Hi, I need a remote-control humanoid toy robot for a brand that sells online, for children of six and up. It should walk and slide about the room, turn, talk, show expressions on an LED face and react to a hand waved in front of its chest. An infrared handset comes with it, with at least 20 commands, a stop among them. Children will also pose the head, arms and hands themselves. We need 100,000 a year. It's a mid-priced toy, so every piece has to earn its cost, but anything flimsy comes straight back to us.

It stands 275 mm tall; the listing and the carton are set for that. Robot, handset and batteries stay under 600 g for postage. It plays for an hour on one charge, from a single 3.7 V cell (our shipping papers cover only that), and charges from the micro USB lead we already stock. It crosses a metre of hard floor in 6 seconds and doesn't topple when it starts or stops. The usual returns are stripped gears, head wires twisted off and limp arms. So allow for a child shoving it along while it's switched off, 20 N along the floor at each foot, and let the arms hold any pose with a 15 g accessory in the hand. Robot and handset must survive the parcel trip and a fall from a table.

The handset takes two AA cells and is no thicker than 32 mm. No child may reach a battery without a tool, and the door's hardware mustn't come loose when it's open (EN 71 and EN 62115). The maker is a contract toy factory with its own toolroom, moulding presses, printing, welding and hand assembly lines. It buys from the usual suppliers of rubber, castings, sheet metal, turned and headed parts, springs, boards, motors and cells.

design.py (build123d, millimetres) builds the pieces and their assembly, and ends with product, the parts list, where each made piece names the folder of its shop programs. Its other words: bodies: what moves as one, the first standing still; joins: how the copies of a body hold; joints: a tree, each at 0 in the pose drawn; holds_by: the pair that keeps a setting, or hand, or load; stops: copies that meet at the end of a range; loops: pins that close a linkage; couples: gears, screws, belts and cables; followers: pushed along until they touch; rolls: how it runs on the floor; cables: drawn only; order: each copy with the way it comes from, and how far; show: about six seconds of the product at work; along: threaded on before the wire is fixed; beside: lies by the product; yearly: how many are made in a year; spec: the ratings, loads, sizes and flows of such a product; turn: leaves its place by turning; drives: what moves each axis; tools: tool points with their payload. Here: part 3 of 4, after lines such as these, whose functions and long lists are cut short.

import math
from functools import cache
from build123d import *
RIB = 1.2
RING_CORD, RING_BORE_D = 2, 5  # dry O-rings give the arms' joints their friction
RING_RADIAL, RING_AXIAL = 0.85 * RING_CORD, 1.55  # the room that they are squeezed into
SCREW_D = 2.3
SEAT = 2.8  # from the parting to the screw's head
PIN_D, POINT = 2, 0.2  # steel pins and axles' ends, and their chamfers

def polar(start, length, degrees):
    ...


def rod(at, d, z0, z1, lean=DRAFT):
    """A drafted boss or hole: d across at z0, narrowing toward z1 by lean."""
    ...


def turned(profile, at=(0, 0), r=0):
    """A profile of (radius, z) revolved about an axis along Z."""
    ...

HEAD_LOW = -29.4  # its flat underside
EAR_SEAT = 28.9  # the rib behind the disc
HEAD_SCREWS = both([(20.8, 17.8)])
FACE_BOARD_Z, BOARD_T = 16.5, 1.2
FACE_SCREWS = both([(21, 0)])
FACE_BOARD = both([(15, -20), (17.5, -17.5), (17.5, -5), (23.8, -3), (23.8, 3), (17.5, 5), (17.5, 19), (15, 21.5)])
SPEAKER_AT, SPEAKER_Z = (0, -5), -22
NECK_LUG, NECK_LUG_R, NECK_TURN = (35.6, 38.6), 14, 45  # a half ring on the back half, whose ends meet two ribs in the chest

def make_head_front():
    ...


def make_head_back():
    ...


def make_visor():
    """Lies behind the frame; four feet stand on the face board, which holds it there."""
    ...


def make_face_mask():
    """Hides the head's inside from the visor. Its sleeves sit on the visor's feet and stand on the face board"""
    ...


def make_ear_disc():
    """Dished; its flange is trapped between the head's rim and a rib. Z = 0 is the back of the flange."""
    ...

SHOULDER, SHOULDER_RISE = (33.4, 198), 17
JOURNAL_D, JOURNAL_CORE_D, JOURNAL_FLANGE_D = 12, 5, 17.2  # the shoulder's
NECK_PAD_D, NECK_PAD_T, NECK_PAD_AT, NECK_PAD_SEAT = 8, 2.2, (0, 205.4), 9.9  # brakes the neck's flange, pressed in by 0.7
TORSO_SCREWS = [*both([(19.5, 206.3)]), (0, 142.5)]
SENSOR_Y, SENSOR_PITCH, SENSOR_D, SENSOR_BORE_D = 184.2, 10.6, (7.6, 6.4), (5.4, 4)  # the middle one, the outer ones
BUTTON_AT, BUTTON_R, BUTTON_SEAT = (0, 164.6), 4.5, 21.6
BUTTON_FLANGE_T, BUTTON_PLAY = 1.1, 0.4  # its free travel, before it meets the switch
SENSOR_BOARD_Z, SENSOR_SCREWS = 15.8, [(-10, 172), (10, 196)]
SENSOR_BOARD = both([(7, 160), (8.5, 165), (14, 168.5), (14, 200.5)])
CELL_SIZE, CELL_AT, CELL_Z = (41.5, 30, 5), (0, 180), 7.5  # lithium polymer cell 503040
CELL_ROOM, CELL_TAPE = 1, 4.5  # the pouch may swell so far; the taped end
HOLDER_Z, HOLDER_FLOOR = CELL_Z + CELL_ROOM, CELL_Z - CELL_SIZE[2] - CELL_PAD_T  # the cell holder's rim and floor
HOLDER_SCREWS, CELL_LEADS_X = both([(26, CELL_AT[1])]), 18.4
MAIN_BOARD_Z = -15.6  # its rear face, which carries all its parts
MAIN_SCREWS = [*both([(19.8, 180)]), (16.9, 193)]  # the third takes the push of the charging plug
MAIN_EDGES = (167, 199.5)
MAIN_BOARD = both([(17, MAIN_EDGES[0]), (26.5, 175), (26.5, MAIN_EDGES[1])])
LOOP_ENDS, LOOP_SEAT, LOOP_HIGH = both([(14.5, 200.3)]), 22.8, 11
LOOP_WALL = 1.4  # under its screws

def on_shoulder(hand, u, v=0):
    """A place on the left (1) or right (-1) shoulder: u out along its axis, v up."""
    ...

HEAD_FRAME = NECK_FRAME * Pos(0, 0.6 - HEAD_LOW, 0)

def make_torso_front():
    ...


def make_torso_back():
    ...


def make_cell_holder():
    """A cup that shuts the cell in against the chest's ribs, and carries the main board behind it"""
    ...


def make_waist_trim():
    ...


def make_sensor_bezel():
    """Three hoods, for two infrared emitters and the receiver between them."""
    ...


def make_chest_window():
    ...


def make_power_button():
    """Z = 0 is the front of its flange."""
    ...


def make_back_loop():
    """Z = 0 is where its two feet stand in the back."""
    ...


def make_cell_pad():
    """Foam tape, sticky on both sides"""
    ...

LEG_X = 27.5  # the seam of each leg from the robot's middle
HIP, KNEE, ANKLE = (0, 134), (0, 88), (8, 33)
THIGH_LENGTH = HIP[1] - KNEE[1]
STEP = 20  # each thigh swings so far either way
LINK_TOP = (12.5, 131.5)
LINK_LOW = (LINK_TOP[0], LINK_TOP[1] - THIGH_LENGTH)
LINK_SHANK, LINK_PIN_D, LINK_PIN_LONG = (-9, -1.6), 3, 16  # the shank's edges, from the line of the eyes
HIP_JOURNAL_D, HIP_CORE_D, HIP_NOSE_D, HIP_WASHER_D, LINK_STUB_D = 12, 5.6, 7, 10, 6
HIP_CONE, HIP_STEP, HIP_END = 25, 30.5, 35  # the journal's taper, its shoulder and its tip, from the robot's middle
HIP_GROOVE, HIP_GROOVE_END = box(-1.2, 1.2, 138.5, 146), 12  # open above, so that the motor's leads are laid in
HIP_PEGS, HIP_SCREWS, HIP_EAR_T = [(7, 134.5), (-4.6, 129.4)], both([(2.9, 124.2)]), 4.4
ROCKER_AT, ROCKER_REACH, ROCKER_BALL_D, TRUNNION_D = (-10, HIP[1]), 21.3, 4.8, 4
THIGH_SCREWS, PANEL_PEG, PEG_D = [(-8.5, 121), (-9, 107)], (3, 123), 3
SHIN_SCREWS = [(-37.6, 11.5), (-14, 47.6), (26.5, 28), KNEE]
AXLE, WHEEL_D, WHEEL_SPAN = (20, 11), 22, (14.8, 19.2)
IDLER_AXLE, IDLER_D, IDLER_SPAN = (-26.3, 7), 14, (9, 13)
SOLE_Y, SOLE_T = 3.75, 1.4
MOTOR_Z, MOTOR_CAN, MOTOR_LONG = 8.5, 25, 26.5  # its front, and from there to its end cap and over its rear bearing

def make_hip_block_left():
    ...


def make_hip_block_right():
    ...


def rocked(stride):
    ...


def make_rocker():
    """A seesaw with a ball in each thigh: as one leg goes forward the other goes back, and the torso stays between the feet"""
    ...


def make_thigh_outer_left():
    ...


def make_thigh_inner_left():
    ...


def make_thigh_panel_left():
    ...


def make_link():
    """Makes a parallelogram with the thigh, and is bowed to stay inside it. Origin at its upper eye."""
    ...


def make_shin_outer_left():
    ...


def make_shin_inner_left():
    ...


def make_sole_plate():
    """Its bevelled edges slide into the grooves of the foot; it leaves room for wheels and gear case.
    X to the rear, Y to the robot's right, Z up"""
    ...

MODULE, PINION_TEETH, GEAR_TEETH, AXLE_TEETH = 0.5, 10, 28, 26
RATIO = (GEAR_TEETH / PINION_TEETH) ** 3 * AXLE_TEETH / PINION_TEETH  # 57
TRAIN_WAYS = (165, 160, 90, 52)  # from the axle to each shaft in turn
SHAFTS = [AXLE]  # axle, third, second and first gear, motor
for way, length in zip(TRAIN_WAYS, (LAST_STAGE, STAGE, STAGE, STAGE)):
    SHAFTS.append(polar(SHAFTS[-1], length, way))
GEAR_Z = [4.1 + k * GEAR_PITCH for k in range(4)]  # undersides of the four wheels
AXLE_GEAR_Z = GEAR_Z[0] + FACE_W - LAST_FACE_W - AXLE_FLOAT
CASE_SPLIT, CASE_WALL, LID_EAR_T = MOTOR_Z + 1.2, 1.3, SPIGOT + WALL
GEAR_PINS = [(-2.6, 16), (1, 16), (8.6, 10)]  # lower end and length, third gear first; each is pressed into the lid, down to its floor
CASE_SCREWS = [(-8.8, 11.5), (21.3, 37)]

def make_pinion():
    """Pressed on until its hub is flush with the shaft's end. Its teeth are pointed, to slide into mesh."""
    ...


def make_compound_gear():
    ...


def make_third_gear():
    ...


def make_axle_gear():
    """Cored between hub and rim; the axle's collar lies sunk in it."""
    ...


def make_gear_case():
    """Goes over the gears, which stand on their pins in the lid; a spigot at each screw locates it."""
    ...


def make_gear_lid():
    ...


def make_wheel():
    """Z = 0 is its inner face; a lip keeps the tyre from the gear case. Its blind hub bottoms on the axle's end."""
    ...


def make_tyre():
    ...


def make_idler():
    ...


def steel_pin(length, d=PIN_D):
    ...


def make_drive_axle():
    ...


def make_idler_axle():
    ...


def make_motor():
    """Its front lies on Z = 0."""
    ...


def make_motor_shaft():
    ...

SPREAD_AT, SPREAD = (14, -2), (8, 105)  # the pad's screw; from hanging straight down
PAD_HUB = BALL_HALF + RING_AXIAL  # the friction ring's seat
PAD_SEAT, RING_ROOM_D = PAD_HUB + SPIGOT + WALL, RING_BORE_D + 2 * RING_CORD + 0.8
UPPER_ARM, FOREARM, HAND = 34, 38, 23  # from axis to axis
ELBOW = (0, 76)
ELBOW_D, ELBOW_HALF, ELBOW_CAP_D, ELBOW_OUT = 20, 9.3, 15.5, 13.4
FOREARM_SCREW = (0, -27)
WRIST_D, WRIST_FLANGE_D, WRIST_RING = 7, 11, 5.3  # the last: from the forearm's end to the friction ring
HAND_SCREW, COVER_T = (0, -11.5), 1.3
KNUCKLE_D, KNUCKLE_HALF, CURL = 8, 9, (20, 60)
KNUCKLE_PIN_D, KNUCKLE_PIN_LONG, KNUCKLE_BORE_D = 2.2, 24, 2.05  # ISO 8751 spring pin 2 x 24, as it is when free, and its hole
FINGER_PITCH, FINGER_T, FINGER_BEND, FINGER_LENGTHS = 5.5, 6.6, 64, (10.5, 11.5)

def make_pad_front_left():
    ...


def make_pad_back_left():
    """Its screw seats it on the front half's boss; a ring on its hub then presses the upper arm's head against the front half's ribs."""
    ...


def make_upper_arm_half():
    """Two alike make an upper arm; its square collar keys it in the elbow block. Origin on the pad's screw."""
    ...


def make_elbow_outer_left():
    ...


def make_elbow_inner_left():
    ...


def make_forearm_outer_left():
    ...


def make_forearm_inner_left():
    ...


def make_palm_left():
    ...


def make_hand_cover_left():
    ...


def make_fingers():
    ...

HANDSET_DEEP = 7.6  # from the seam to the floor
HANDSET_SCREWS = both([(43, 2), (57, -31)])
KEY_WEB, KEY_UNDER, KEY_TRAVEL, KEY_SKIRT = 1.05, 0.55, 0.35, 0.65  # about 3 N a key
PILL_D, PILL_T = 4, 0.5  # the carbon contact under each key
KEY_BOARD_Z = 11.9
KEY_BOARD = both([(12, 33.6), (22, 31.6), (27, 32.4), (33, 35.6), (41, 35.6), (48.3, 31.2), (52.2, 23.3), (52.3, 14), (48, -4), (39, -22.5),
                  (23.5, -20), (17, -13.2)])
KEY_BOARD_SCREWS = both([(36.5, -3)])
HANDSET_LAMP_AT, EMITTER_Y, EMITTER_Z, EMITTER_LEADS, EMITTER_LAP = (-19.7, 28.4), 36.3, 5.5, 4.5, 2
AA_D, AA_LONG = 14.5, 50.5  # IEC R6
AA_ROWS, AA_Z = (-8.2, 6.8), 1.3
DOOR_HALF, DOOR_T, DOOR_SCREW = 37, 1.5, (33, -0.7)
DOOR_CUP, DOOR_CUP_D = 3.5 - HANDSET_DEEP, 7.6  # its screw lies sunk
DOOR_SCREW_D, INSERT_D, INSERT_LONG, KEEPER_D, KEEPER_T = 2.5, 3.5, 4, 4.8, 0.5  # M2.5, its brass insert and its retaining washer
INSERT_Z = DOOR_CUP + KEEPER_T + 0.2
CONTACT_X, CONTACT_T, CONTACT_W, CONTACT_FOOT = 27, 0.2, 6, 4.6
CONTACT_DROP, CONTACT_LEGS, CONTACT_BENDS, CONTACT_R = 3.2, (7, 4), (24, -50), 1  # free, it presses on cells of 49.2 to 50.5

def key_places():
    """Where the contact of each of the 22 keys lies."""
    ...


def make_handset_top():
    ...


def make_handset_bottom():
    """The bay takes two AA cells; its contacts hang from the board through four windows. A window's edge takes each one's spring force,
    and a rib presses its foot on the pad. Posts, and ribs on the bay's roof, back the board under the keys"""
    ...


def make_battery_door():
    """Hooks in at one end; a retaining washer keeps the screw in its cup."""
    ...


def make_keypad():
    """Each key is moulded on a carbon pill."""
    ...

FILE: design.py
def contact_path():
    """The strip's middle: a foot along the board's underside, then downward, and a knee that presses on the cell's end."""
    root = (0, -CONTACT_DROP)
    knee = polar(root, CONTACT_LEGS[0], -90 - CONTACT_BENDS[0])
    return [(CONTACT_FOOT, 0), (0, 0), root, knee, polar(knee, CONTACT_LEGS[1], -90 - sum(CONTACT_BENDS))]


@cache
def make_cell_contact():
    """Its foot is soldered under the board, so that the key side stays flat"""
    with BuildPart() as contact:
        with BuildLine(Plane.XZ):
            FilletPolyline(*contact_path(), radius=CONTACT_R + CONTACT_T / 2)
        with BuildSketch(Plane.YZ.offset(CONTACT_FOOT)):
            Rectangle(CONTACT_W, CONTACT_T)
        sweep()
    return contact.part


# ---------------------------------------------------------------- The robot's right side
def mirrored(piece, plane):
    with BuildPart() as twin:
        add(piece.mirror(plane))
    return twin.part


def make_thigh_outer_right():
    return mirrored(make_thigh_outer_left(), Plane.XY)


def make_thigh_inner_right():
    return mirrored(make_thigh_inner_left(), Plane.XY)


def make_thigh_panel_right():
    return mirrored(make_thigh_panel_left(), Plane.XY)


def make_shin_outer_right():
    return mirrored(make_shin_outer_left(), Plane.XY)


def make_shin_inner_right():
    return mirrored(make_shin_inner_left(), Plane.XY)


def make_pad_front_right():
    return mirrored(make_pad_front_left(), Plane.YZ)


def make_pad_back_right():
    return mirrored(make_pad_back_left(), Plane.YZ)


def make_elbow_outer_right():
    return mirrored(make_elbow_outer_left(), Plane.XY)


def make_elbow_inner_right():
    return mirrored(make_elbow_inner_left(), Plane.XY)


def make_forearm_outer_right():
    return mirrored(make_forearm_outer_left(), Plane.XY)


def make_forearm_inner_right():
    return mirrored(make_forearm_inner_left(), Plane.XY)


def make_palm_right():
    return mirrored(make_palm_left(), Plane.YZ)


def make_hand_cover_right():
    return mirrored(make_hand_cover_left(), Plane.YZ)


# ---------------------------------------------------------------- Boards, bare
LEAD_PITCH, LEAD_W, LEAD_HOLE_D = 2.54, 0.5, 0.9
BOARD_HOLE_D = 2.6
SENSOR_LAMPS = [(k * SENSOR_PITCH, SENSOR_Y) for k in (-1, 0, 1)]
CONTACTS = [(hand * CONTACT_X, y) for y in AA_ROWS for hand in (1, -1)]
POST_HOLE_D = 5.2
EMITTER_PADS = (0, EMITTER_Y - EMITTER_LEADS - EMITTER_LAP / 2)
# Keyed sockets, no two alike on the main board: JST ZH, and JST PH for the cell
ZH_PITCH, ZH_HIGH, PH_PITCH = 1.5, 4.5, 2
ZH_AXIS, PH_AXIS = 1.9, 2.5  # a side-entry socket's wires, over the board
MAIN_SOCKETS = {"sensors": (-6.2, MAIN_EDGES[1]), "head": (7.4, MAIN_EDGES[1]),  # by their mouths, which look out over the board's edge
                "left": (10, MAIN_EDGES[0]), "cell": (0.7, MAIN_EDGES[0]), "right": (-9.5, MAIN_EDGES[0])}
FACE_SOCKET, SENSOR_SOCKET = (0, -16.5), (-7.5, 198.3)  # upright, by the middle of their pins


def bare_board(outline, screws, lamps=(), posts=()):
    with BuildPart() as board:
        with BuildSketch():
            Polygon(*outline[::-1], align=None)
            with Locations(*screws):
                Circle(BOARD_HOLE_D / 2, mode=Mode.SUBTRACT)
            for at in lamps:
                with Locations(at), GridLocations(LEAD_PITCH, 0, 2, 1):
                    Circle(LEAD_HOLE_D / 2, mode=Mode.SUBTRACT)
            for at in posts:
                with Locations(at):
                    Circle(POST_HOLE_D / 2, mode=Mode.SUBTRACT)
        extrude(amount=BOARD_T, dir=(0, 0, 1))
    return board.part


def make_face_board():
    return bare_board(FACE_BOARD, FACE_SCREWS)


def make_sensor_board():
    return bare_board(SENSOR_BOARD, SENSOR_SCREWS, SENSOR_LAMPS)


def make_main_board():
    return bare_board(MAIN_BOARD, MAIN_SCREWS)


def make_key_board():
    return bare_board(KEY_BOARD, KEY_BOARD_SCREWS, [HANDSET_LAMP_AT], HANDSET_SCREWS[1:3])


# ---------------------------------------------------------------- Bought pieces
SCREW_HEAD_D, SCREW_HEAD_H = 4.4, 1.9
SWITCH_W, SWITCH_H, SWITCH_BODY_H, SWITCH_BUTTON_D, SWITCH_TRAVEL = 6, 4.3, 3.5, 3.5, 0.25
EMITTER_LIFT, PHOTODIODE_LIFT = 5, 3  # on their leads, over the sensor board; their flanges stay behind the bezel


@cache
def make_screw(length, flange_d=SCREW_HEAD_D):
    r, head = SCREW_D / 2, SCREW_HEAD_D / 2
    flange = [(flange_d / 2, 0), (flange_d / 2, 0.6), (head, 0.6)] if flange_d > SCREW_HEAD_D else [(head, 0)]
    with BuildPart() as screw:
        add(turned([(0, -length), (0.25, -length), (r, 0.8 * SCREW_D - length), (r, 0), *flange, (head, 1.1), (1.45, SCREW_HEAD_H),
                    (0, SCREW_HEAD_H)]))
        with Locations((0, 0, SCREW_HEAD_H)), PolarLocations(0, 2, angular_range=180):
            Box(2.2, 0.5, 2, mode=Mode.SUBTRACT)  # cross recess
    return screw.part


def make_door_screw():
    """ISO 7045 M2.5 x 6."""
    r = DOOR_SCREW_D / 2
    with BuildPart() as screw:
        add(turned([(0, -6), (r - 0.3, -6), (r, -5.7), (r, 0), (2.5, 0), (2.5, 0.95), (1.45, 2.1), (0, 2.1)]))
        with Locations((0, 0, 2.1)), PolarLocations(0, 2, angular_range=180):
            Box(2.4, 0.5, 2.4, mode=Mode.SUBTRACT)  # cross recess
    return screw.part


def make_disc(d, thick, hole_d=0):
    """A washer, a threaded insert or a carbon pill; its top lies on Z = 0."""
    with BuildPart() as disc:
        Cylinder(d / 2, thick, align=(Align.CENTER, Align.CENTER, Align.MAX))
        if hole_d:
            Hole(hole_d / 2)
    return disc.part


def make_spring_pin():
    with BuildPart() as pin:
        Cylinder(KNUCKLE_PIN_D / 2, KNUCKLE_PIN_LONG)
        chamfer(pin.edges().filter_by(GeomType.CIRCLE), POINT)
        Hole(KNUCKLE_PIN_D / 2 - 0.25)
    return pin.part


def make_ring(bore_d):
    with BuildPart() as ring:
        Torus((bore_d + RING_CORD) / 2, RING_CORD / 2)
    return ring.part


def make_neck_pad():
    """A self-adhesive rubber bumper; its sticky face lies on Z = 0."""
    with BuildPart() as pad:
        Cylinder(NECK_PAD_D / 2, NECK_PAD_T, align=(Align.CENTER, Align.CENTER, Align.MAX))
        chamfer(pad.edges().sort_by(Axis.Z)[0], 0.5)
    return pad.part


def make_lamp(d, leads, bent=0):
    """A leaded LED or phototransistor; its flange stands on Z = 0. bent: how far its leads run on, along -Y, to lie on a board."""
    high = {3: 5.2, 5: 8.6}[d]
    with BuildPart() as lamp:
        Cylinder(d / 2, high, align=(Align.CENTER, Align.CENTER, Align.MIN))
        fillet(lamp.edges().sort_by(Axis.Z)[-1], d / 2 - 0.15)
        Cylinder(d / 2 + 0.4, 1, align=(Align.CENTER, Align.CENTER, Align.MIN))
        with GridLocations(LEAD_PITCH, 0, 2, 1):
            Box(LEAD_W, LEAD_W, leads, align=(Align.CENTER, Align.CENTER, Align.MAX))
        if bent:
            with Locations((0, LEAD_W / 2, -leads)), GridLocations(LEAD_PITCH, 0, 2, 1):
                Box(LEAD_W, bent + LEAD_W / 2, LEAD_W, align=(Align.CENTER, Align.MAX, Align.CENTER))
            with Locations((0, -bent, -leads)), GridLocations(LEAD_PITCH, 0, 2, 1):
                Box(LEAD_W, LEAD_W, EMITTER_LAP, align=(Align.CENTER, Align.MIN, Align.MAX))
    return lamp.part


SPEAKER_D = 28  # outside diameter
SPEAKER_H = 5  # depth over all
SPEAKER_RIM = 2  # width of the gasket on the rim
SPEAKER_RIM_H = 0.6  # gasket thickness
SPEAKER_TRAY = 2.6  # basket depth, rim to floor
SPEAKER_FLOOR = 22  # diameter of the basket's floor
SPEAKER_CUP = 13.5  # magnet cup diameter
SPEAKER_VENT = 2.2  # vents in the floor

def make_speaker_basket():
    a, b, g = SPEAKER_D / 2 - SPEAKER_RIM - 0.8, SPEAKER_FLOOR / 2, -SPEAKER_RIM_H
    with BuildPart() as basket:
        with BuildSketch(Plane.XZ):  # 0.5 mm sheet, pressed to a tray with a flat rim
            with BuildLine():
                Polyline((0, -SPEAKER_TRAY), (b, -SPEAKER_TRAY), (a, g), (SPEAKER_D / 2, g), (SPEAKER_D / 2, g - 0.5), (a + 0.5, g - 0.5),
                         (b + 0.4, -SPEAKER_TRAY - 0.5), (0, -SPEAKER_TRAY - 0.5), close=True)
            make_face()
        revolve(axis=Axis.Z)
        with PolarLocations((SPEAKER_CUP + SPEAKER_FLOOR) / 4, 6):
            Cylinder(SPEAKER_VENT / 2, 100, mode=Mode.SUBTRACT)
        with Locations((0, 0, -SPEAKER_H)):
            Cylinder(SPEAKER_CUP / 2, SPEAKER_H - SPEAKER_TRAY, align=(Align.CENTER, Align.CENTER, Align.MIN))  # the magnet in its cup
        fillet(basket.edges().group_by(Axis.Z)[0], 0.5)
    return basket.part


def make_speaker_cone():
    a, g, c = SPEAKER_D / 2 - SPEAKER_RIM, -SPEAKER_RIM_H, SPEAKER_CUP * 0.36
    roll, low = 0.07 * SPEAKER_D, -SPEAKER_TRAY + 0.6
    with BuildPart() as cone:
        with BuildSketch(Plane.XZ):  # rim, roll, cone and dome: one curve drawn twice, 0.25 mm apart
            with BuildLine():
                for up in (0, 0.25):
                    Line((a - 0.02, g + up), (a - 0.8, g + up))
                    ThreePointArc((a - 0.8, g + up), (a - 0.8 - roll / 2, g + up + 0.1 * roll), (a - 0.8 - roll, g + up))
                    Line((a - 0.8 - roll, g + up), (c, low + up))
                    ThreePointArc((c, low + up), (c / 2, low + up + 0.19 * c), (0, low + up + 0.25 * c))
                Line((a - 0.02, g), (a - 0.02, g + 0.25))
                Line((0, low + 0.25 * c), (0, low + 0.25 * c + 0.25))
            make_face()
        revolve(axis=Axis.Z)
    return cone.part


def make_speaker_gasket():
    with BuildPart() as gasket:
        Cylinder(SPEAKER_D / 2, SPEAKER_RIM_H, align=(Align.CENTER, Align.CENTER, Align.MAX))
        Cylinder(SPEAKER_D / 2 - SPEAKER_RIM, SPEAKER_RIM_H, align=(Align.CENTER, Align.CENTER, Align.MAX), mode=Mode.SUBTRACT)
    return gasket.part


def make_speaker_terminals():
    wide = (SPEAKER_FLOOR - SPEAKER_CUP) / 2 - 0.6
    with BuildPart() as terminals:
        with Locations((0, -(SPEAKER_FLOOR + SPEAKER_CUP) / 4, -SPEAKER_TRAY - 0.5)):
            Box(SPEAKER_CUP * 0.38, wide, 0.6, align=(Align.CENTER, Align.CENTER, Align.MAX))
        with Locations((-SPEAKER_CUP * 0.1, -(SPEAKER_FLOOR + SPEAKER_CUP) / 4, -SPEAKER_TRAY - 1.1),
                       (SPEAKER_CUP * 0.1, -(SPEAKER_FLOOR + SPEAKER_CUP) / 4, -SPEAKER_TRAY - 1.1)):
            Cylinder(min(wide, SPEAKER_CUP * 0.2) * 0.4, 0.2, align=(Align.CENTER, Align.CENTER, Align.MAX))  # solder
    return terminals.part


def make_lipo_cell():
    """Its protection board lies under tape at the +X end."""
    long, wide, thick = CELL_SIZE
    with BuildPart() as cell:
        with Locations((-CELL_TAPE / 2, 0, thick / 2)):
            Box(long - CELL_TAPE, wide, thick)
        fillet(cell.edges().filter_by(Axis.X), 0.3 * thick)
        with Locations(((long - CELL_TAPE) / 2, 0, thick / 2)):
            Box(CELL_TAPE, wide - 1.5, 3.6)
    return cell.part


def make_aa_cell():
    r, long = (AA_D - 0.2) / 2, AA_LONG - 0.2
    with BuildPart() as cell:
        add(turned([(0, 0), (r - 0.4, 0), (r, 0.5), (r, long - 1.7), (r - 0.4, long - 1.2), (2.55, long - 1.2), (2.55, long), (0, long)]))
    return cell.part


def make_switch_body():
    with BuildPart() as body:
        Box(SWITCH_W, SWITCH_W, SWITCH_BODY_H, align=(Align.CENTER, Align.CENTER, Align.MIN))
        with GridLocations(7.4, 4.5, 2, 2):
            Box(1.6, 0.7, 0.3, align=(Align.CENTER, Align.CENTER, Align.MIN))  # terminals
        with Locations((0, 0, SWITCH_BODY_H)):
            Cylinder(SWITCH_BUTTON_D / 2 + 0.1, 2 * (0.8 + SWITCH_TRAVEL), mode=Mode.SUBTRACT)
    return body.part


def make_switch_plunger():
    with BuildPart() as plunger:
        add(rod((0, 0), SWITCH_BUTTON_D, SWITCH_BODY_H - 0.8, SWITCH_H, 0))
        chamfer(plunger.edges().sort_by(Axis.Z)[-1], 0.15)
    return plunger.part


LEFT, RIGHT = HANDS = 1, -1
STRIDE = 12
SWUNG, SPREAD_OUT = {LEFT: 5, RIGHT: 5}, {LEFT: 13, RIGHT: 13}
BENT, WRIST_TURNED, CURLED = {LEFT: 56, RIGHT: 48}, {LEFT: 15, RIGHT: 10}, {LEFT: 55, RIGHT: 45}
HANDSET_AT, HANDSET_TURNED = (-100.5, -21), 93

DROP = THIGH_LENGTH * (1 - math.cos(math.radians(STRIDE)))
TORSO = Pos(0, 0, -DROP) * Rot(90, 0, 0)
HEAD = TORSO * HEAD_FRAME
SPEAKER = HEAD * Pos(*SPEAKER_AT, SPEAKER_Z) * Rot(0, 180, 0)
SIDEWAYS = Location(Plane.YZ)
HIPS = Pos(0, 0, -DROP) * SIDEWAYS
ROCKER = Pos(0, ROCKER_AT[0], ROCKER_AT[1] - DROP) * Rot(0, rocked(STRIDE), 0) * Rot(-90, 0, 0)
THIGH = {h: HIPS * Pos(*HIP, h * LEG_X) * Rot(0, 0, h * STRIDE) * Pos(0, -HIP[1]) for h in HANDS}
LINK = {h: HIPS * Pos(*LINK_TOP, h * LEG_X) * Rot(0, 0, h * STRIDE) for h in HANDS}
LEG = {h: Pos(h * LEG_X, h * THIGH_LENGTH * math.sin(math.radians(STRIDE))) * SIDEWAYS for h in HANDS}
PADS = {h: TORSO * Pos(*on_shoulder(h, 0)) * Rot(0, 0, h * SHOULDER_RISE) * Rot(-SWUNG[h], 0, 0) for h in HANDS}
ARM = {h: PADS[h] * Pos(h * SPREAD_AT[0], SPREAD_AT[1]) * Rot(0, 0, h * (SPREAD_OUT[h] - SHOULDER_RISE)) for h in HANDS}
ELBOWS = {h: ARM[h] * Pos(0, -UPPER_ARM) * Rot(0, 90, 0) for h in HANDS}
FORE = {h: ELBOWS[h] * Rot(0, 0, -BENT[h]) for h in HANDS}
WRIST = {h: FORE[h] * Pos(0, -FOREARM) * Rot(0, 90 - h * (90 + WRIST_TURNED[h]), 0) for h in HANDS}
KNUCKLE = {h: WRIST[h] * Pos(0, -HAND) * Rot(FINGER_BEND / 2 + CURLED[h], 0, 0) for h in HANDS}
HANDSET = Pos(*HANDSET_AT, HANDSET_DEEP) * Rot(0, 0, HANDSET_TURNED)


def driven(frame, at, z, side=1):
    """A screw whose head bears at z, and which points toward that side."""
    return frame * Pos(*at, z) * Rot(90 + 90 * side, 0, 0)


def mesh_turns():
    """How far the axle's gear, the third gear, the two compound gears and the pinion are turned, so that each tooth meets a gap."""
    turns, count = [0], AXLE_TEETH
    for way in TRAIN_WAYS:
        turns.append(way + 180 + 180 / PINION_TEETH + (way - turns[-1]) * count / PINION_TEETH)
        count = GEAR_TEETH
    return turns


if __name__ == "__main__":
    short, long, longest, hip_screw = make_screw(6), make_screw(8), make_screw(10), make_screw(8, HIP_WASHER_D)
    pins, link_pin = {length: steel_pin(length) for _, length in GEAR_PINS}, steel_pin(LINK_PIN_LONG, LINK_PIN_D)
    shoulder_ring, pivot_ring, pill = make_ring(JOURNAL_D), make_ring(RING_BORE_D), make_disc(PILL_D, PILL_T)
    gear_places = [Pos(*at, z) * Rot(0, 0, turn) for at, z, turn in zip(SHAFTS, [AXLE_GEAR_Z, *GEAR_Z[1:], GEAR_Z[-1]], mesh_turns())]
    ends = Rot(0, 0, 0), Rot(180, 0, 0)
    assembly = Compound(children=[
        HEAD * make_head_front(),  # Head front-1
        HEAD * make_head_back(),  # Head back-1
        HEAD * make_visor(),  # Visor-1
        HEAD * make_face_mask(),  # Face mask-1
        *[HEAD * Rot(0, h * 90, 0) * Pos(0, 0, EAR_SEAT) * make_ear_disc() for h in HANDS],  # Ear disc
        HEAD * Pos(0, 0, FACE_BOARD_Z - BOARD_T) * make_face_board(),  # Face board-1
        SPEAKER * make_speaker_basket(),  # Speaker basket-1
        SPEAKER * make_speaker_cone(),  # Speaker cone-1
        SPEAKER * make_speaker_gasket(),  # Speaker gasket-1
        SPEAKER * make_speaker_terminals(),  # Speaker terminals-1
        *[driven(HEAD, p, FACE_BOARD_Z - BOARD_T) * short for p in FACE_SCREWS],  # Face board screw
        *[driven(HEAD, p, -SEAT) * long for p in HEAD_SCREWS],  # Head screw
        TORSO * make_torso_front(),  # Torso front-1
        TORSO * make_torso_back(),  # Torso back-1
        TORSO * Pos(*NECK_PAD_AT, NECK_PAD_SEAT) * make_neck_pad(),  # Neck pad-1
        TORSO * make_waist_trim(),  # Waist trim-1
        TORSO * make_sensor_bezel(),  # Sensor bezel-1
        TORSO * make_chest_window(),  # Chest window-1
        TORSO * Pos(*BUTTON_AT, BUTTON_SEAT) * make_power_button(),  # Power button-1
        TORSO * Pos(*BUTTON_AT, SENSOR_BOARD_Z) * make_switch_body(),  # Power switch-1
        TORSO * Pos(*BUTTON_AT, SENSOR_BOARD_Z) * make_switch_plunger(),  # Power switch plunger-1
        TORSO * Pos(0, 0, SENSOR_BOARD_Z - BOARD_T) * make_sensor_board(),  # Sensor board-1
        *[TORSO * Pos(*p, SENSOR_BOARD_Z + EMITTER_LIFT) * make_lamp(3, EMITTER_LIFT + 2) for p in SENSOR_LAMPS[::2]],  # Gesture emitter
        TORSO * Pos(*SENSOR_LAMPS[1], SENSOR_BOARD_Z + PHOTODIODE_LIFT) * make_lamp(5, PHOTODIODE_LIFT + 2),  # Gesture phototransistor-1
        *[driven(TORSO, p, SENSOR_BOARD_Z - BOARD_T) * short for p in SENSOR_SCREWS],  # Sensor board screw
        TORSO * make_cell_holder(),  # Cell holder-1
        *[driven(TORSO, p, HOLDER_Z - SEAT) * long for p in HOLDER_SCREWS],  # Holder screw
        TORSO * Pos(CELL_AT[0] - CELL_TAPE / 2, CELL_AT[1], HOLDER_FLOOR) * make_cell_pad(),  # Cell pad-1
        TORSO * Pos(*CELL_AT, CELL_Z - CELL_SIZE[2]) * make_lipo_cell(),  # Lithium cell-1
        TORSO * Pos(0, 0, MAIN_BOARD_Z) * make_main_board(),  # Main board-1
        *[driven(TORSO, p, MAIN_BOARD_Z) * short for p in MAIN_SCREWS],  # Main board screw
        TORSO * Pos(0, LOOP_ENDS[0][1], -LOOP_SEAT) * Rot(0, 180, 0) * make_back_loop(),  # Back loop-1
        *[driven(TORSO, p, LOOP_WALL - LOOP_SEAT, -1) * short for p in LOOP_ENDS],  # Loop screw
        *[driven(TORSO, p, -SEAT) * long for p in TORSO_SCREWS],  # Torso screw
        HIPS * make_hip_block_left(),  # Hip block left-1
        HIPS * make_hip_block_right(),  # Hip block right-1
        ROCKER * make_rocker(),  # Rocker-1
        *[driven(HIPS, p, HIP_EAR_T, -1) * longest for p in HIP_SCREWS],  # Hip block screw
        *[driven(HIPS, HIP, h * HIP_END, -h) * hip_screw for h in HANDS],  # Hip screw
        THIGH[LEFT] * make_thigh_outer_left(),  # Thigh outer left-1
        THIGH[LEFT] * make_thigh_inner_left(),  # Thigh inner left-1
        THIGH[LEFT] * make_thigh_panel_left(),  # Thigh panel left-1
        THIGH[RIGHT] * make_thigh_outer_right(),  # Thigh outer right-1
        THIGH[RIGHT] * make_thigh_inner_right(),  # Thigh inner right-1
        THIGH[RIGHT] * make_thigh_panel_right(),  # Thigh panel right-1
        *[driven(THIGH[h], p, h * SEAT, -h) * long for h in HANDS for p in THIGH_SCREWS],  # Thigh screw
        *[LINK[h] * make_link() for h in HANDS],  # Link
        LEG[LEFT] * make_shin_outer_left(),  # Shin outer left-1
        LEG[LEFT] * make_shin_inner_left(),  # Shin inner left-1
        LEG[RIGHT] * make_shin_outer_right(),  # Shin outer right-1
        LEG[RIGHT] * make_shin_inner_right(),  # Shin inner right-1
        *[driven(LEG[h], p, -h * SEAT, h) * long for h in HANDS for p in SHIN_SCREWS],  # Shin screw
        *[LEG[h] * Pos(*LINK_LOW, -LINK_PIN_LONG / 2) * link_pin for h in HANDS],  # Lower link pin
        *[LEG[h] * Pos(0, SOLE_Y) * Rot(-90, 0, 0) * make_sole_plate() for h in HANDS],  # Sole plate
        *[LEG[h] * make_gear_case() for h in HANDS],  # Gear case
        *[LEG[h] * make_gear_lid() for h in HANDS],  # Gear lid
        *[driven(LEG[h], p, CASE_SPLIT + LID_EAR_T, -1) * long for h in HANDS for p in CASE_SCREWS],  # Gear case screw
        *[LEG[h] * Pos(*SHAFTS[4], MOTOR_Z) * make_motor() for h in HANDS],  # Motor
        *[LEG[h] * Pos(*SHAFTS[4], MOTOR_Z) * make_motor_shaft() for h in HANDS],  # Motor shaft
        *[LEG[h] * gear_places[4] * make_pinion() for h in HANDS],  # Pinion
        *[LEG[h] * place * make_compound_gear() for h in HANDS for place in gear_places[2:4]],  # Compound gear
        *[LEG[h] * gear_places[1] * make_third_gear() for h in HANDS],  # Third gear
        *[LEG[h] * Pos(*p, low) * pins[length] for h in HANDS for p, (low, length) in zip(SHAFTS[1:3], GEAR_PINS)],  # Long gear pin
        *[LEG[h] * Pos(*SHAFTS[3], GEAR_PINS[2][0]) * pins[GEAR_PINS[2][1]] for h in HANDS],  # Short gear pin
        *[LEG[h] * gear_places[0] * make_axle_gear() for h in HANDS],  # Axle gear
        *[LEG[h] * Pos(*AXLE) * make_drive_axle() for h in HANDS],  # Drive axle
        *[LEG[h] * Pos(*AXLE) * end * Pos(0, 0, WHEEL_SPAN[0]) * make_wheel() for h in HANDS for end in ends],  # Wheel
        *[LEG[h] * Pos(*AXLE) * end * Pos(0, 0, WHEEL_SPAN[0] + 0.9) * make_tyre() for h in HANDS for end in ends],  # Tyre
        *[LEG[h] * Pos(*IDLER_AXLE) * make_idler_axle() for h in HANDS],  # Idler axle
        *[LEG[h] * Pos(*IDLER_AXLE) * end * Pos(0, 0, IDLER_SPAN[0]) * make_idler() for h in HANDS for end in ends],  # Idler
        PADS[LEFT] * make_pad_front_left(),  # Pad front left-1
        PADS[LEFT] * make_pad_back_left(),  # Pad back left-1
        PADS[RIGHT] * make_pad_front_right(),  # Pad front right-1
        PADS[RIGHT] * make_pad_back_right(),  # Pad back right-1
        *[PADS[h] * Pos(-h * 3, 0) * Rot(0, 90, 0) * shoulder_ring for h in HANDS],  # Shoulder ring
        *[ARM[h] * Pos(0, 0, RING_AXIAL / 2 - PAD_HUB) * pivot_ring for h in HANDS],  # Spread ring
        *[FORE[h] * Pos(0, 0, h * (ELBOW_HALF - RING_AXIAL / 2)) * pivot_ring for h in HANDS],  # Elbow ring
        *[WRIST[h] * Pos(0, WRIST_RING) * Rot(90, 0, 0) * pivot_ring for h in HANDS],  # Wrist ring
        *[driven(PADS[h], (h * SPREAD_AT[0], SPREAD_AT[1]), -PAD_SEAT) * long for h in HANDS],  # Pad screw
        *[ARM[h] * Rot(0, turn, 0) * make_upper_arm_half() for h in HANDS for turn in (0, 180)],  # Upper arm half
        ELBOWS[LEFT] * make_elbow_outer_left(),  # Elbow outer left-1
        ELBOWS[LEFT] * make_elbow_inner_left(),  # Elbow inner left-1
        ELBOWS[RIGHT] * make_elbow_outer_right(),  # Elbow outer right-1
        ELBOWS[RIGHT] * make_elbow_inner_right(),  # Elbow inner right-1
        *[driven(ELBOWS[h], (0, 0), -h * SEAT, h) * long for h in HANDS],  # Elbow screw
        FORE[LEFT] * make_forearm_outer_left(),  # Forearm outer left-1
        FORE[LEFT] * make_forearm_inner_left(),  # Forearm inner left-1
        FORE[RIGHT] * make_forearm_outer_right(),  # Forearm outer right-1
        FORE[RIGHT] * make_forearm_inner_right(),  # Forearm inner right-1
        *[driven(FORE[h], FOREARM_SCREW, -h * SEAT, h) * long for h in HANDS],  # Forearm screw
        WRIST[LEFT] * make_palm_left(),  # Palm left-1
        WRIST[LEFT] * make_hand_cover_left(),  # Hand cover left-1
        WRIST[RIGHT] * make_palm_right(),  # Palm right-1
        WRIST[RIGHT] * make_hand_cover_right(),  # Hand cover right-1
        *[driven(WRIST[h], HAND_SCREW, -1.2) * long for h in HANDS],  # Hand screw
        *[KNUCKLE[h] * make_fingers() for h in HANDS],  # Fingers
        *[KNUCKLE[h] * Rot(0, 90, 0) * make_spring_pin() for h in HANDS],  # Knuckle pin
        HANDSET * make_handset_top(),  # Handset top-1
        HANDSET * make_handset_bottom(),  # Handset bottom-1
        HANDSET * make_battery_door(),  # Battery door-1
        HANDSET * Pos(0, 0, KEY_BOARD_Z) * make_keypad(),  # Keypad-1
        *[HANDSET * Pos(*at, KEY_BOARD_Z + KEY_TRAVEL + PILL_T) * pill for at in key_places()],  # Carbon pill
        HANDSET * Pos(0, 0, KEY_BOARD_Z - BOARD_T) * make_key_board(),  # Key board-1
        HANDSET * Pos(*HANDSET_LAMP_AT, KEY_BOARD_Z) * make_lamp(3, 2),  # Handset lamp-1
        HANDSET * Pos(0, EMITTER_Y, EMITTER_Z) * Rot(-90, 0, 0) * make_lamp(5, EMITTER_LEADS, KEY_BOARD_Z - BOARD_T - EMITTER_Z),  # Handset emitter-1
        *[HANDSET * Pos(x, y, KEY_BOARD_Z - BOARD_T - CONTACT_T / 2) * Rot(0, 0, 180 * (x < 0)) * make_cell_contact() for x, y in CONTACTS],  # Cell contact
        *[HANDSET * Pos(0, y, AA_Z) * Rot(0, h * 90, 0) * Pos(0, 0, 0.1 - AA_LONG / 2) * make_aa_cell() for h, y in zip(HANDS, AA_ROWS)],  # AA cell
        *[driven(HANDSET, p, KEY_BOARD_Z - BOARD_T) * short for p in KEY_BOARD_SCREWS],  # Key board screw
        *[driven(HANDSET, p, -SEAT) * long for p in HANDSET_SCREWS],  # Handset screw
        driven(HANDSET, DOOR_SCREW, DOOR_CUP - RIB) * make_door_screw(),  # Door screw-1
        driven(HANDSET, DOOR_SCREW, DOOR_CUP) * make_disc(KEEPER_D, KEEPER_T, DOOR_SCREW_D),  # Retaining washer-1
        driven(HANDSET, DOOR_SCREW, INSERT_Z) * make_disc(INSERT_D, INSERT_LONG, DOOR_SCREW_D),  # Door insert-1
    ])


# ---------------------------------------------------------------- The product
SIDES = {LEFT: "left", RIGHT: "right"}
WHITE, BLACK, TEAL = "#f2f4f6 plastic", "#141416 plastic", "#0f9fb0 plastic"
GEARING = 0.65  # what four greased stages leave of the motor's torque
MOTOR_RATED, MOTOR_PEAK, WHEEL_RPM = 0.0007, 0.0016, 190  # N m at 0.4 A, and at the driver's limit of 0.74 A


def made(material, finish, *names, **more):
    return {name: {"folder": name.lower().replace(" ", "_"), "material": material, "finish": finish, **more} for name in names}


def bought(what, *names, **more):
    return {name: {"bought": what, **more} for name in names}


def paired(*names):
    return [f"{name} {side}" for name in names for side in SIDES.values()]


def numbered(name, count):
    return [f"{name}-{k + 1}" for k in range(count)]


def own(h, name, count=1):
    """One side's copies of a piece that both sides share."""
    return numbered(name, 2 * count)[count * (h < 0):][:count]


def sided(h, *names):
    return [f"{name} {SIDES[h]}-1" for name in names]


def spot(frame, *p):
    return [round(v, 3) for v in (frame * Pos(*p)).position]


def heading(frame, *way):
    return [round(v, 5) for v in (frame * Pos(*way)).position - frame.position]


def hinge(name, on, moves, frame, at, axis, ends=None, now=0, **more):
    """ends: its range from the neutral pose; now: where it stands."""
    span = {"range": [end - now for end in ends]} if ends else {}
    return {"name": name, "type": "hinge", "on": on, "moves": moves, "at": spot(frame, *at), "axis": heading(frame, *axis), **span, **more}


def put(copies, frame=None, way=(0, 0, 1), travel=30):
    return {"put": [copies] if isinstance(copies, str) else list(copies),
            **({"from": heading(frame, *way), "travel": travel} if frame else {})}


def group(name, *steps):
    return {"group": name, "steps": list(steps)}


X, Y, Z, BACKWARD = (1, 0, 0), (0, 1, 0), (0, 0, 1), (0, 0, -1)
CLEAR_OF_HEAD = 35  # spread so much further, an arm passes the head
DOOR_SWING = 30  # the battery door's tongue goes in at this angle
GEARS = "third gear", "second gear", "first gear"


def train(h):
    """The three gears between the axle's gear and the motor's pinion."""
    return own(h, "Third gear") + own(h, "Compound gear", 2)


def side_bodies(h):
    s = SIDES[h]
    return {
        f"{s} shin": [*sided(h, "Shin outer", "Shin inner"), *own(h, "Shin screw", 4), *own(h, "Gear case screw", 2),
                      *own(h, "Long gear pin", 2),
                      *(own(h, name)[0] for name in ("Lower link pin", "Sole plate", "Gear case", "Gear lid", "Motor", "Short gear pin"))],
        f"{s} thigh": [*sided(h, "Thigh outer", "Thigh inner", "Thigh panel"), *own(h, "Thigh screw", 2)],
        f"{s} link": own(h, "Link"),
        f"{s} wheels": [*own(h, "Drive axle"), *own(h, "Axle gear"), *own(h, "Wheel", 2), *own(h, "Tyre", 2)],
        f"{s} idlers": [*own(h, "Idler axle"), *own(h, "Idler", 2)],
        **{f"{s} {gear}": [copy] for gear, copy in zip(GEARS, train(h))},
        f"{s} rotor": [*own(h, "Motor shaft"), *own(h, "Pinion")],
        f"{s} pad": [*sided(h, "Pad front", "Pad back"), *own(h, "Pad screw"), *own(h, "Shoulder ring"), *own(h, "Spread ring")],
        f"{s} upper arm": [*own(h, "Upper arm half", 2), *sided(h, "Elbow outer", "Elbow inner"), *own(h, "Elbow screw")],
        f"{s} forearm": [*sided(h, "Forearm outer", "Forearm inner"), *own(h, "Forearm screw"), *own(h, "Elbow ring")],
        f"{s} hand": [*sided(h, "Palm", "Hand cover"), *own(h, "Hand screw"), *own(h, "Wrist ring")],
        f"{s} fingers": own(h, "Fingers") + own(h, "Knuckle pin"),
    }


def side_joints(h):
    s, leg = SIDES[h], LEG[h]
    return [
        hinge(f"{s} wheels", f"{s} shin", f"{s} wheels", leg, AXLE, Z),
        hinge(f"{s} idlers", f"{s} shin", f"{s} idlers", leg, IDLER_AXLE, Z),
        *(hinge(f"{s} {name}", f"{s} shin", f"{s} {name}", leg, at, Z) for name, at in zip((*GEARS, "rotor"), SHAFTS[1:])),
        hinge(f"{s} shoulder swing", "torso", f"{s} pad", PADS[h], (0, 0), (-1, 0, 0), after={f"{s} shoulder spread": CLEAR_OF_HEAD},
              holds_by=[*own(h, "Shoulder ring"), "Torso front-1"]),
        hinge(f"{s} shoulder spread", f"{s} pad", f"{s} upper arm", ARM[h], (0, 0), (0, 0, h), SPREAD, SPREAD_OUT[h],
              holds_by=[*own(h, "Spread ring"), own(h, "Upper arm half", 2)[1]]),
        hinge(f"{s} elbow", f"{s} upper arm", f"{s} forearm", ELBOWS[h], (0, 0), BACKWARD, ELBOW, BENT[h],
              holds_by=own(h, "Elbow ring") + sided(h, "Elbow outer")),
        hinge(f"{s} wrist", f"{s} forearm", f"{s} hand", WRIST[h], (0, 0), (0, -h, 0),
              holds_by=own(h, "Wrist ring") + sided(h, "Forearm inner")),
        hinge(f"{s} fingers", f"{s} hand", f"{s} fingers", KNUCKLE[h], (0, 0), X, CURL, CURLED[h],
              holds_by=own(h, "Knuckle pin") + sided(h, "Palm")),
    ]


def ball_way(h):
    """The line on which the rocker's ball slides in the thigh's fork: forward, and a little inward."""
    forward, inward = -ROCKER_AT[0] * (1 / math.cos(math.radians(STEP)) - 1), ROCKER_REACH * (1 - math.cos(math.radians(rocked(STEP))))
    return heading(THIGH[h], *Vector(forward, 0, h * inward).normalized())


def stops(joint, ends, now, *pairs):
    """pairs: what meets at each end, or at both."""
    return [{"joint": joint, "at": end - now, "between": pair} for end, pair in zip(ends, pairs * 2)]


def side_stops(h):
    s = SIDES[h]
    return [*stops(f"{s} shoulder spread", SPREAD, SPREAD_OUT[h], [own(h, "Upper arm half", 2)[0], *sided(h, "Pad front")]),
            *stops(f"{s} elbow", ELBOW, BENT[h], sided(h, "Forearm outer", "Elbow outer")),
            *stops(f"{s} fingers", CURL, CURLED[h], own(h, "Fingers") + sided(h, "Palm"))]


def side_joins(h):
    axle, wheels = own(h, "Drive axle")[0], own(h, "Wheel", 2)
    pressed = [own(h, "Pinion") + own(h, "Motor shaft"), own(h, "Knuckle pin") + own(h, "Fingers"), *zip(own(h, "Tyre", 2), wheels),
               *([piece, axle] for piece in own(h, "Axle gear") + wheels),
               *([idler, *own(h, "Idler axle")] for idler in own(h, "Idler", 2)), own(h, "Lower link pin") + sided(h, "Shin outer"),
               *([pin, *own(h, "Gear lid")] for pin in own(h, "Long gear pin", 2) + own(h, "Short gear pin"))]
    return [[*sided(h, "Thigh panel", "Thigh outer"), "snap"], *([*pair, "press"] for pair in pressed)]


def side_couples(h):
    joints = [f"{SIDES[h]} {name}" for name in ("wheels", *GEARS, "rotor")]
    gears = own(h, "Axle gear") + train(h) + own(h, "Pinion")
    return [{"follows": joints[k + 1], "drive": joints[k], "ratio": -(GEAR_TEETH if k else AXLE_TEETH) / PINION_TEETH,
             "between": [gears[k + 1], gears[k]]} for k in range(4)]


def leg_group(h):
    """Stacked on the outer shin half, each piece on a pivot that is already there; the motor's leads are laid in before the inner halves."""
    s, leg, out, inward = SIDES[h], LEG[h], (0, 0, h), (0, 0, -h)
    wheels, tyres, idlers = own(h, "Wheel", 2), own(h, "Tyre", 2), own(h, "Idler", 2)
    return group(
        f"{s} leg",
        put(sided(h, "Shin outer")), put(own(h, "Lower link pin"), leg, inward),
        group(f"{s} drive",
              put(own(h, "Gear lid")), put(own(h, "Long gear pin", 2) + own(h, "Short gear pin"), leg, BACKWARD),
              *(put(gear, leg, BACKWARD) for gear in reversed(train(h))),
              group(f"{s} axle", put(own(h, "Drive axle")), put(own(h, "Axle gear"), leg)), put(f"@{s} axle", leg, BACKWARD, 40),
              put(own(h, "Gear case"), leg, BACKWARD, 45), put(own(h, "Gear case screw", 2), leg),
              group(f"{s} motor", put(own(h, "Motor") + own(h, "Motor shaft")), put(own(h, "Pinion"), leg)),
              put(f"@{s} motor", leg, BACKWARD, 45),
              *(put(piece, leg, way) for way, wheel, tyre in zip((Z, BACKWARD), wheels, tyres) for piece in (wheel, tyre))),
        group(f"{s} idler set", put(own(h, "Idler axle")), put(idlers[0], leg), put(idlers[1], leg, BACKWARD)),
        put([f"@{s} drive", f"@{s} idler set", *own(h, "Sole plate")], leg, inward, 60),  # from one nest, as the plate lies between the wheels
        *(put(piece, leg, inward, 50) for piece in (sided(h, "Thigh outer"), own(h, "Link"), *sided(h, "Thigh inner", "Shin inner"))),
        put(own(h, "Shin screw", 4), leg, inward, 35), put(own(h, "Thigh screw", 2), leg, out))


def arm_group(h):
    s, out, inward = SIDES[h], (0, 0, h), (0, 0, -h)
    front, back = own(h, "Upper arm half", 2)
    return group(
        f"{s} arm",
        put(sided(h, "Elbow outer")), put(own(h, "Elbow ring"), ELBOWS[h], inward),
        group(f"{s} lower arm",
              put(sided(h, "Forearm outer")),
              group(f"{s} claw", put(sided(h, "Palm")), put(own(h, "Fingers"), WRIST[h], (0, -1, 0)),
                    put(own(h, "Knuckle pin"), WRIST[h], (h, 0, 0), 35), put(own(h, "Wrist ring"), WRIST[h], Y, 10),
                    put(sided(h, "Hand cover"), WRIST[h]), put(own(h, "Hand screw"), WRIST[h], BACKWARD)),
              put(f"@{s} claw", FORE[h], inward, 45), put(sided(h, "Forearm inner"), FORE[h], inward),
              put(own(h, "Forearm screw"), FORE[h], inward)),
        put(f"@{s} lower arm", ELBOWS[h], inward, 45),
        group(f"{s} biceps", put(front), put(back, ARM[h], BACKWARD)), put(f"@{s} biceps", ELBOWS[h], inward),
        put(sided(h, "Elbow inner"), ELBOWS[h], inward), put(own(h, "Elbow screw"), ELBOWS[h], inward),
        put(sided(h, "Pad front"), PADS[h], Z, 35), put(own(h, "Spread ring"), PADS[h], BACKWARD),
        put(sided(h, "Pad back"), PADS[h], BACKWARD), put(own(h, "Pad screw"), PADS[h], BACKWARD),
        put(own(h, "Shoulder ring"), PADS[h], (-h, 0, 0), 15))


WIRE_D = 0.8  # AWG 28


def wire(colour, *stretches, d=WIRE_D):
    """stretches: a body, its frame and points in that frame. It leaves and arrives along its first and last straight."""
    bodies, points = zip(*((body, Vector(spot(frame, *p))) for body, frame, *path in stretches for p in path))
    ways = [(b - a).normalized() for a, b in zip(points, points[1:])]
    ways = [ways[0]] * 2 + [(m + n).normalized() for m, n in zip(ways[1:-2], ways[2:-1])] + [ways[-1]] * 2
    return {"d": d, "finish": f"{colour} plastic",
            "through": [[body, list(p), [round(v, 4) for v in way]] for body, p, way in zip(bodies, points, ways)]}


def cores(*colours):
    """Each wire of a plug, with its place counted from the middle."""
    return [(colour, k - (len(colours) - 1) / 2) for k, colour in enumerate(colours)]


def plugged(socket, k, pitch=ZH_PITCH, axis=ZH_AXIS):
    """The last straight of a wire that ends in a socket of the main board."""
    x, y = MAIN_SOCKETS[socket]
    return [(x + k * pitch, y + math.copysign(out, y - CELL_AT[1]), MAIN_BOARD_Z - axis) for out in (0.5, 0)]

def motor_leads(h):
    """Up the shin and the thigh, round the front of the hip's journal and along its groove."""
    s, (x, y), groove = SIDES[h], SHAFTS[4], HIP_GROOVE[0][1] + 0.55
    return [wire(colour,
                 (f"{s} shin", LEG[h], (x + 13.2 * k, y + 1, -17.6), (x + 13.2 * k, 41.5, -17.2), (x + 13.2 * k, 49, -13),
                  (x - 4 + 9 * k, 58, -7), (2 * k - 3, 66, -3), (1.2 * k - 2.5, 74, h)),
                 (f"{s} thigh", THIGH[h],
                  *((along + 1.2 * k, high, h * out) for along, high, out in ((-3.3, 81.5, 1.5), (-5.3, 89, 1.5), (-3, 98, 1.5),
                                                                              (-1.5, 112, 1.3), (-2.8, 123, 1), (-7.6, 131, 0.8)))),
                 ("torso", HIPS,
                  *((along + 1.2 * k, high, h * out) for along, high, out in ((-6.2, 138, 28.8), (-2.3, 140.6, 28.3), (0, groove + 0.3, 24.6),
                                                                              (0, groove, 21), (0, groove + 0.2, 17.5), (0, 142.5, 13.6),
                                                                              (2, 149, 12)))),
                 ("torso", TORSO, (h * 11 + 1.4 * k, 157, -12), *plugged(s, k * (1 if h > 0 else 2))))
            for colour, k in cores("red", "black")]


def head_leads():
    """Face and speaker share one plug."""
    (x, y), (fx, fy), mouth = SPEAKER_AT, FACE_SOCKET, FACE_BOARD_Z - BOARD_T - ZH_HIGH
    neck_ends, socket_x = (HEAD_LOW + 4, -NECK_LUG[1]), MAIN_SOCKETS["head"][0]
    bow = lambda k: [(4 + 1.3 * k, 200.6, -7.5), (socket_x + k * ZH_PITCH, 203.6, -14.3), *plugged("head", k)]
    face = [wire(colour, ("head", HEAD, *((fx + k * ZH_PITCH, fy, mouth - out) for out in (0, 0.5)), (1.2 * k, -19, 3.3),
                          *((k - 1, low, 0.6) for low in neck_ends)), ("torso", TORSO, *bow(k - 1)))
            for colour, k in cores("red", "black", "yellow")]
    sound = [wire(colour, ("head", HEAD, *((x + 2.7 * k, y - 8.9, SPEAKER_Z + 3.9 + out) for out in (0, 0.5)), (2 * k, -16, -7.5),
                           *((k + 1.5, low, -0.6) for low in neck_ends)), ("torso", TORSO, *bow(k + 1.5)))
             for colour, k in cores("red", "black")]
    return face + sound


def torso_leads():
    """Each lies in a bow, so that its plug can be drawn back from the socket."""
    (x, y), mouth, tape = SENSOR_SOCKET, SENSOR_BOARD_Z - BOARD_T - ZH_HIGH, CELL_AT[1] - CELL_SIZE[1] / 2 + 0.75
    sensors = [wire(colour, ("torso", TORSO, *((x + k * ZH_PITCH, y, mouth - out) for out in (0, 0.5)), (x + k * ZH_PITCH, y + 0.2, -1),
                             (x + k * ZH_PITCH, y - 0.8, -7), (MAIN_SOCKETS["sensors"][0] + k * ZH_PITCH, 203.6, -14.3),
                             *plugged("sensors", k)))
               for colour, k in cores("red", "black", "yellow", "blue", "green", "white", "orange")]
    cell = [wire(colour, ("torso", TORSO, *((CELL_LEADS_X + 1.2 * k, tape - out, CELL_Z - CELL_SIZE[2] / 2) for out in (0, 2.5)),
                          (13 + 1.2 * k, 158 - k, 2.5), (3 + 1.6 * k, 156 - k, -7), (0.7 + k * PH_PITCH, 160, -15.5),
                          *plugged("cell", k, PH_PITCH, PH_AXIS)), d=1)
            for colour, k in cores("black", "white", "red")]
    return sensors + cell


LAMPS = [*numbered("Gesture emitter", 2), "Gesture phototransistor-1"]
PILLS = numbered("Carbon pill", len(key_places()))
SPEAKER_COPIES = [f"Speaker {part}-1" for part in ("basket", "cone", "gasket", "terminals")]
MOTOR_NAME = "small brushed DC motor 130, 3.7 V, 13000 rpm, with knurled shaft and suppressor"
SWITCH_NAME = "tactile switch 6 x 6 x 4.3, surface mount, 1.6 N"
SPEAKER_NAME = "small loudspeaker 28 x 5, 8 ohm, 0.5 W"

product = {
    "name": "Robbie, a walking and sliding toy robot with an LED face and an infrared handset",
    "yearly": 100000,
    "pieces": {
        **made("ABS", WHITE, "Head front", "Head back", "Torso front", "Torso back", "Cell holder", "Sole plate", "Wheel", "Handset top",
               "Handset bottom", "Battery door",
               *paired("Hip block", "Thigh outer", "Thigh inner", "Shin outer", "Shin inner", "Pad front", "Pad back", "Elbow outer",
                       "Elbow inner", "Forearm outer", "Forearm inner")),
        **made("ABS", BLACK, "Face mask", "Waist trim", "Sensor bezel", "Back loop", "Link", "Upper arm half", "Fingers",
               *paired("Thigh panel", "Palm")),
        **made("ABS", "#dfe6f5 plastic", *paired("Hand cover")),
        **made("ABS", TEAL, "Ear disc", "Power button"),
        **made("PC", "#081040 clear", "Visor"),
        **made("PC", BLACK, "Chest window"),  # dyed to pass infrared
        **made("acetal (POM)", "white plastic", "Rocker", "Gear case", "Gear lid", "Pinion", "Compound gear", "Third gear", "Axle gear",
               "Idler"),
        **made("TPE", "dark grey rubber", "Tyre"),
        **made("silicone", "black rubber", "Keypad"),
        **made("foam", "black foam", "Cell pad"),
        **made("cold-heading steel C10C", "nickel", "Drive axle", "Idler axle"),
        **made("spring steel", "nickel", "Cell contact", flexible=True),
        **made("FR4", "black", "Face board"), **made("FR4", "green", "Sensor board", "Main board", "Key board"),
        **bought("TAPPING 2.3x6", "Face board screw", "Sensor board screw", "Main board screw", "Loop screw", "Key board screw"),
        **bought("TAPPING 2.3x8", "Head screw", "Torso screw", "Holder screw", "Thigh screw", "Shin screw", "Gear case screw",
                 "Pad screw", "Elbow screw", "Forearm screw", "Hand screw", "Handset screw"),
        **bought("TAPPING 2.3x10", "Hip block screw"), **bought("ISO7045 M2.5x6", "Door screw"), **bought("INSERT M2.5x4", "Door insert"),
        **bought("nylon retaining washer for an M2.5 screw, 4.8 x 0.5", "Retaining washer", material="pa6", finish="white plastic",
                 grams=0.008, threads=[{"male": False, "d": DOOR_SCREW_D, "pitch": 0.45, "from": [0, 0, 0], "to": [0, 0, -KEEPER_T]}]),
        **bought("conductive carbon pill 4 x 0.5", "Carbon pill", material="silicone", finish="black rubber", grams=0.008),
        **bought("washer-head tapping screw for plastics 2.3 x 8, washer 10", "Hip screw", material="steel", finish="zinc steel", grams=0.75,
                 threads=[{"male": True, "d": SCREW_D, "pitch": -1, "from": [0, 0, 0], "to": [0, 0, -8]}]),
        **bought("ISO2338 2x10", "Short gear pin"), **bought("ISO2338 2x16", "Long gear pin"), **bought("ISO2338 3x16", "Lower link pin"),
        **bought("coiled spring pin ISO 8751, light duty, 2 x 24", "Knuckle pin", material="spring steel", finish="blackened steel",
                 grams=0.25, flexible=True),
        **bought("ORING 12x2", "Shoulder ring"), **bought("ORING 5x2", "Spread ring", "Elbow ring", "Wrist ring"),
        **bought("self-adhesive rubber bumper 8 x 2.2", "Neck pad", material="rubber", finish="black rubber", grams=0.13),
        **bought("CELL AA", "AA cell", grams=23),
        **bought(MOTOR_NAME, "Motor", material="steel", finish="zinc steel", grams=16.6),
        **bought(MOTOR_NAME, "Motor shaft", material="steel", finish="steel", grams=0.27),
        **bought(SWITCH_NAME, "Power switch", material="pa6", finish="black plastic", grams=0.25),
        **bought(SWITCH_NAME, "Power switch plunger", material="pom", finish="grey plastic", grams=0.025),
        **bought(SPEAKER_NAME, "Speaker basket", material="zinc steel", finish="zinc steel", grams=5.2),
        **bought(SPEAKER_NAME, "Speaker gasket", material="grey board", finish="grey", grams=0.08),
        **bought(SPEAKER_NAME, "Speaker cone", material="paper or polyester film", finish="black", grams=0.16, flexible=True),
        **bought(SPEAKER_NAME, "Speaker terminals", material="epoxy board with solder pads", finish="green", grams=0.03),
        **bought("lithium polymer pouch cell 503040, 3.7 V, 600 mAh, with protection board, thermistor and plug", "Lithium cell",
                 material="foil pouch, lithium polymer", finish="silver foil", grams=13),
        **bought("infrared LED 3 mm, 940 nm, 1.3 V 50 mA", "Gesture emitter", material="epoxy", finish=BLACK, grams=0.15),
        **bought("infrared phototransistor 5 mm, daylight filter, 5 V", "Gesture phototransistor", material="epoxy", finish=BLACK,
                 grams=0.3),
        **bought("infrared LED 5 mm, 940 nm, 1.3 V 100 mA", "Handset emitter", material="epoxy", finish="clear", grams=0.3),
        **bought("red LED 3 mm, 2 V 10 mA", "Handset lamp", material="epoxy", finish="red plastic", grams=0.15),
    },
    "bodies": {
        **side_bodies(LEFT), **side_bodies(RIGHT),
        "torso": ["Torso front-1", "Torso back-1", "Waist trim-1", "Sensor bezel-1", "Chest window-1", "Power switch-1", "Sensor board-1",
                  "Cell holder-1", "Cell pad-1", "Lithium cell-1", "Main board-1", "Back loop-1", "Neck pad-1",
                  "Hip block left-1", "Hip block right-1", *LAMPS, *numbered("Torso screw", 3), *numbered("Main board screw", 3),
                  *(copy for name in ("Sensor board screw", "Holder screw", "Loop screw", "Hip block screw", "Hip screw")
                    for copy in numbered(name, 2))],
        "rocker": ["Rocker-1"],
        "power button": ["Power button-1"],
        "power switch": ["Power switch plunger-1"],
        "head": ["Head front-1", "Head back-1", "Visor-1", "Face mask-1", "Face board-1", *SPEAKER_COPIES,
                 *(copy for name in ("Ear disc", "Face board screw", "Head screw") for copy in numbered(name, 2))],
    },
    "joins": [
        *side_joins(LEFT), *side_joins(RIGHT),
        *([copy, "Torso front-1", "glue"] for copy in ("Waist trim-1", "Sensor bezel-1", "Chest window-1", "Neck pad-1")),
        ["Speaker gasket-1", "Head back-1", "glue"],
        ["Cell pad-1", "Cell holder-1", "glue"], ["Lithium cell-1", "Cell pad-1", "glue"],
        *([copy, "Sensor board-1", "solder"] for copy in ("Power switch-1", *LAMPS)),
        *([copy, "Key board-1", "solder"] for copy in ("Handset lamp-1", "Handset emitter-1", *numbered("Cell contact", 4))),
        *([copy, "Keypad-1", "overmould"] for copy in PILLS), ["Door insert-1", "Handset bottom-1", "press"],
    ],
    # The feet's wheels push one foot ahead of the other; hips and knees follow, and the links keep the torso upright.
    # No clamp holds the stride: the two geared motors do
    "joints": [
        hinge("left knee", "left shin", "left thigh", LEG[LEFT], KNEE, Z, (-STEP, STEP), STRIDE, holds_by="load"),
        hinge("left link", "left shin", "left link", LEG[LEFT], LINK_LOW, Z, (-STEP, STEP), STRIDE, holds_by="load"),
        hinge("left hip", "left thigh", "torso", THIGH[LEFT], HIP, BACKWARD, (-STEP, STEP), STRIDE, holds_by="load"),
        hinge("right hip", "torso", "right thigh", THIGH[RIGHT], HIP, BACKWARD, (-STEP, STEP), STRIDE, holds_by="load"),
        hinge("right link", "torso", "right link", LINK[RIGHT], (0, 0), BACKWARD, (-STEP, STEP), STRIDE, holds_by="load"),
        hinge("right knee", "right thigh", "right shin", LEG[RIGHT], KNEE, Z, (-STEP, STEP), STRIDE, holds_by="load"),
        hinge("rocker", "torso", "rocker", ROCKER, (0, 0), Z, (-rocked(STEP), rocked(STEP)), rocked(STRIDE), holds_by="load"),
        hinge("neck", "torso", "head", HEAD, (0, HEAD_LOW), Y, (-NECK_TURN, NECK_TURN), holds_by=["Neck pad-1", "Head front-1"]),
        *({"name": name, "type": "slide", "on": "torso", "moves": name, "at": spot(TORSO, *BUTTON_AT, BUTTON_SEAT), "axis": Y,
           "range": [0, travel], "holds_by": "hand"}
          for name, travel in (("power button", BUTTON_PLAY + SWITCH_TRAVEL), ("power switch", SWITCH_TRAVEL))),
        *side_joints(LEFT), *side_joints(RIGHT),
    ],
    "stops": [*stops("rocker", (-rocked(STEP), rocked(STEP)), rocked(STRIDE), ["Rocker-1", "Hip block left-1"]),
              *stops("neck", (-NECK_TURN, NECK_TURN), 0, ["Head back-1", "Torso front-1"]), *side_stops(LEFT), *side_stops(RIGHT)],
    "loops": [
        {"between": ["left link", "torso"], "at": spot(LINK[LEFT], 0, 0), "axis": X},
        {"between": ["right link", "right shin"], "at": spot(LEG[RIGHT], *LINK_LOW), "axis": X},
        *({"between": [f"{SIDES[h]} thigh", "rocker"], "type": "slot", "at": spot(ROCKER, h * ROCKER_REACH, 0), "axis": X,
           "along": ball_way(h)} for h in HANDS),
    ],
    "followers": [{"joint": "power switch", "between": ["Power switch plunger-1", "Power button-1"], "toward": -1}],
    "couples": side_couples(LEFT) + side_couples(RIGHT),
    "drives": [{"joint": f"{SIDES[h]} wheels", "by": own(h, "Motor") + own(h, "Motor shaft"),
                "rated": round(MOTOR_RATED * RATIO * GEARING, 3),
                "peak": round(MOTOR_PEAK * RATIO * GEARING, 3), "speed": 6 * WHEEL_RPM, "brake": False} for h in HANDS],
    "rolls": {"along": [0, -1, 0],
              "wheels": [[f"{SIDES[h]} {name}", own(h, piece, 2)[0]] for h in HANDS
                         for name, piece in (("wheels", "Tyre"), ("idlers", "Idler"))]},
    "tools": [{"on": sided(h, "Palm")[0], "at": spot(WRIST[h], 0, -HAND, -10), "payload_kg": 0.015} for h in HANDS],
    "beside": ["Handset bottom-1"],
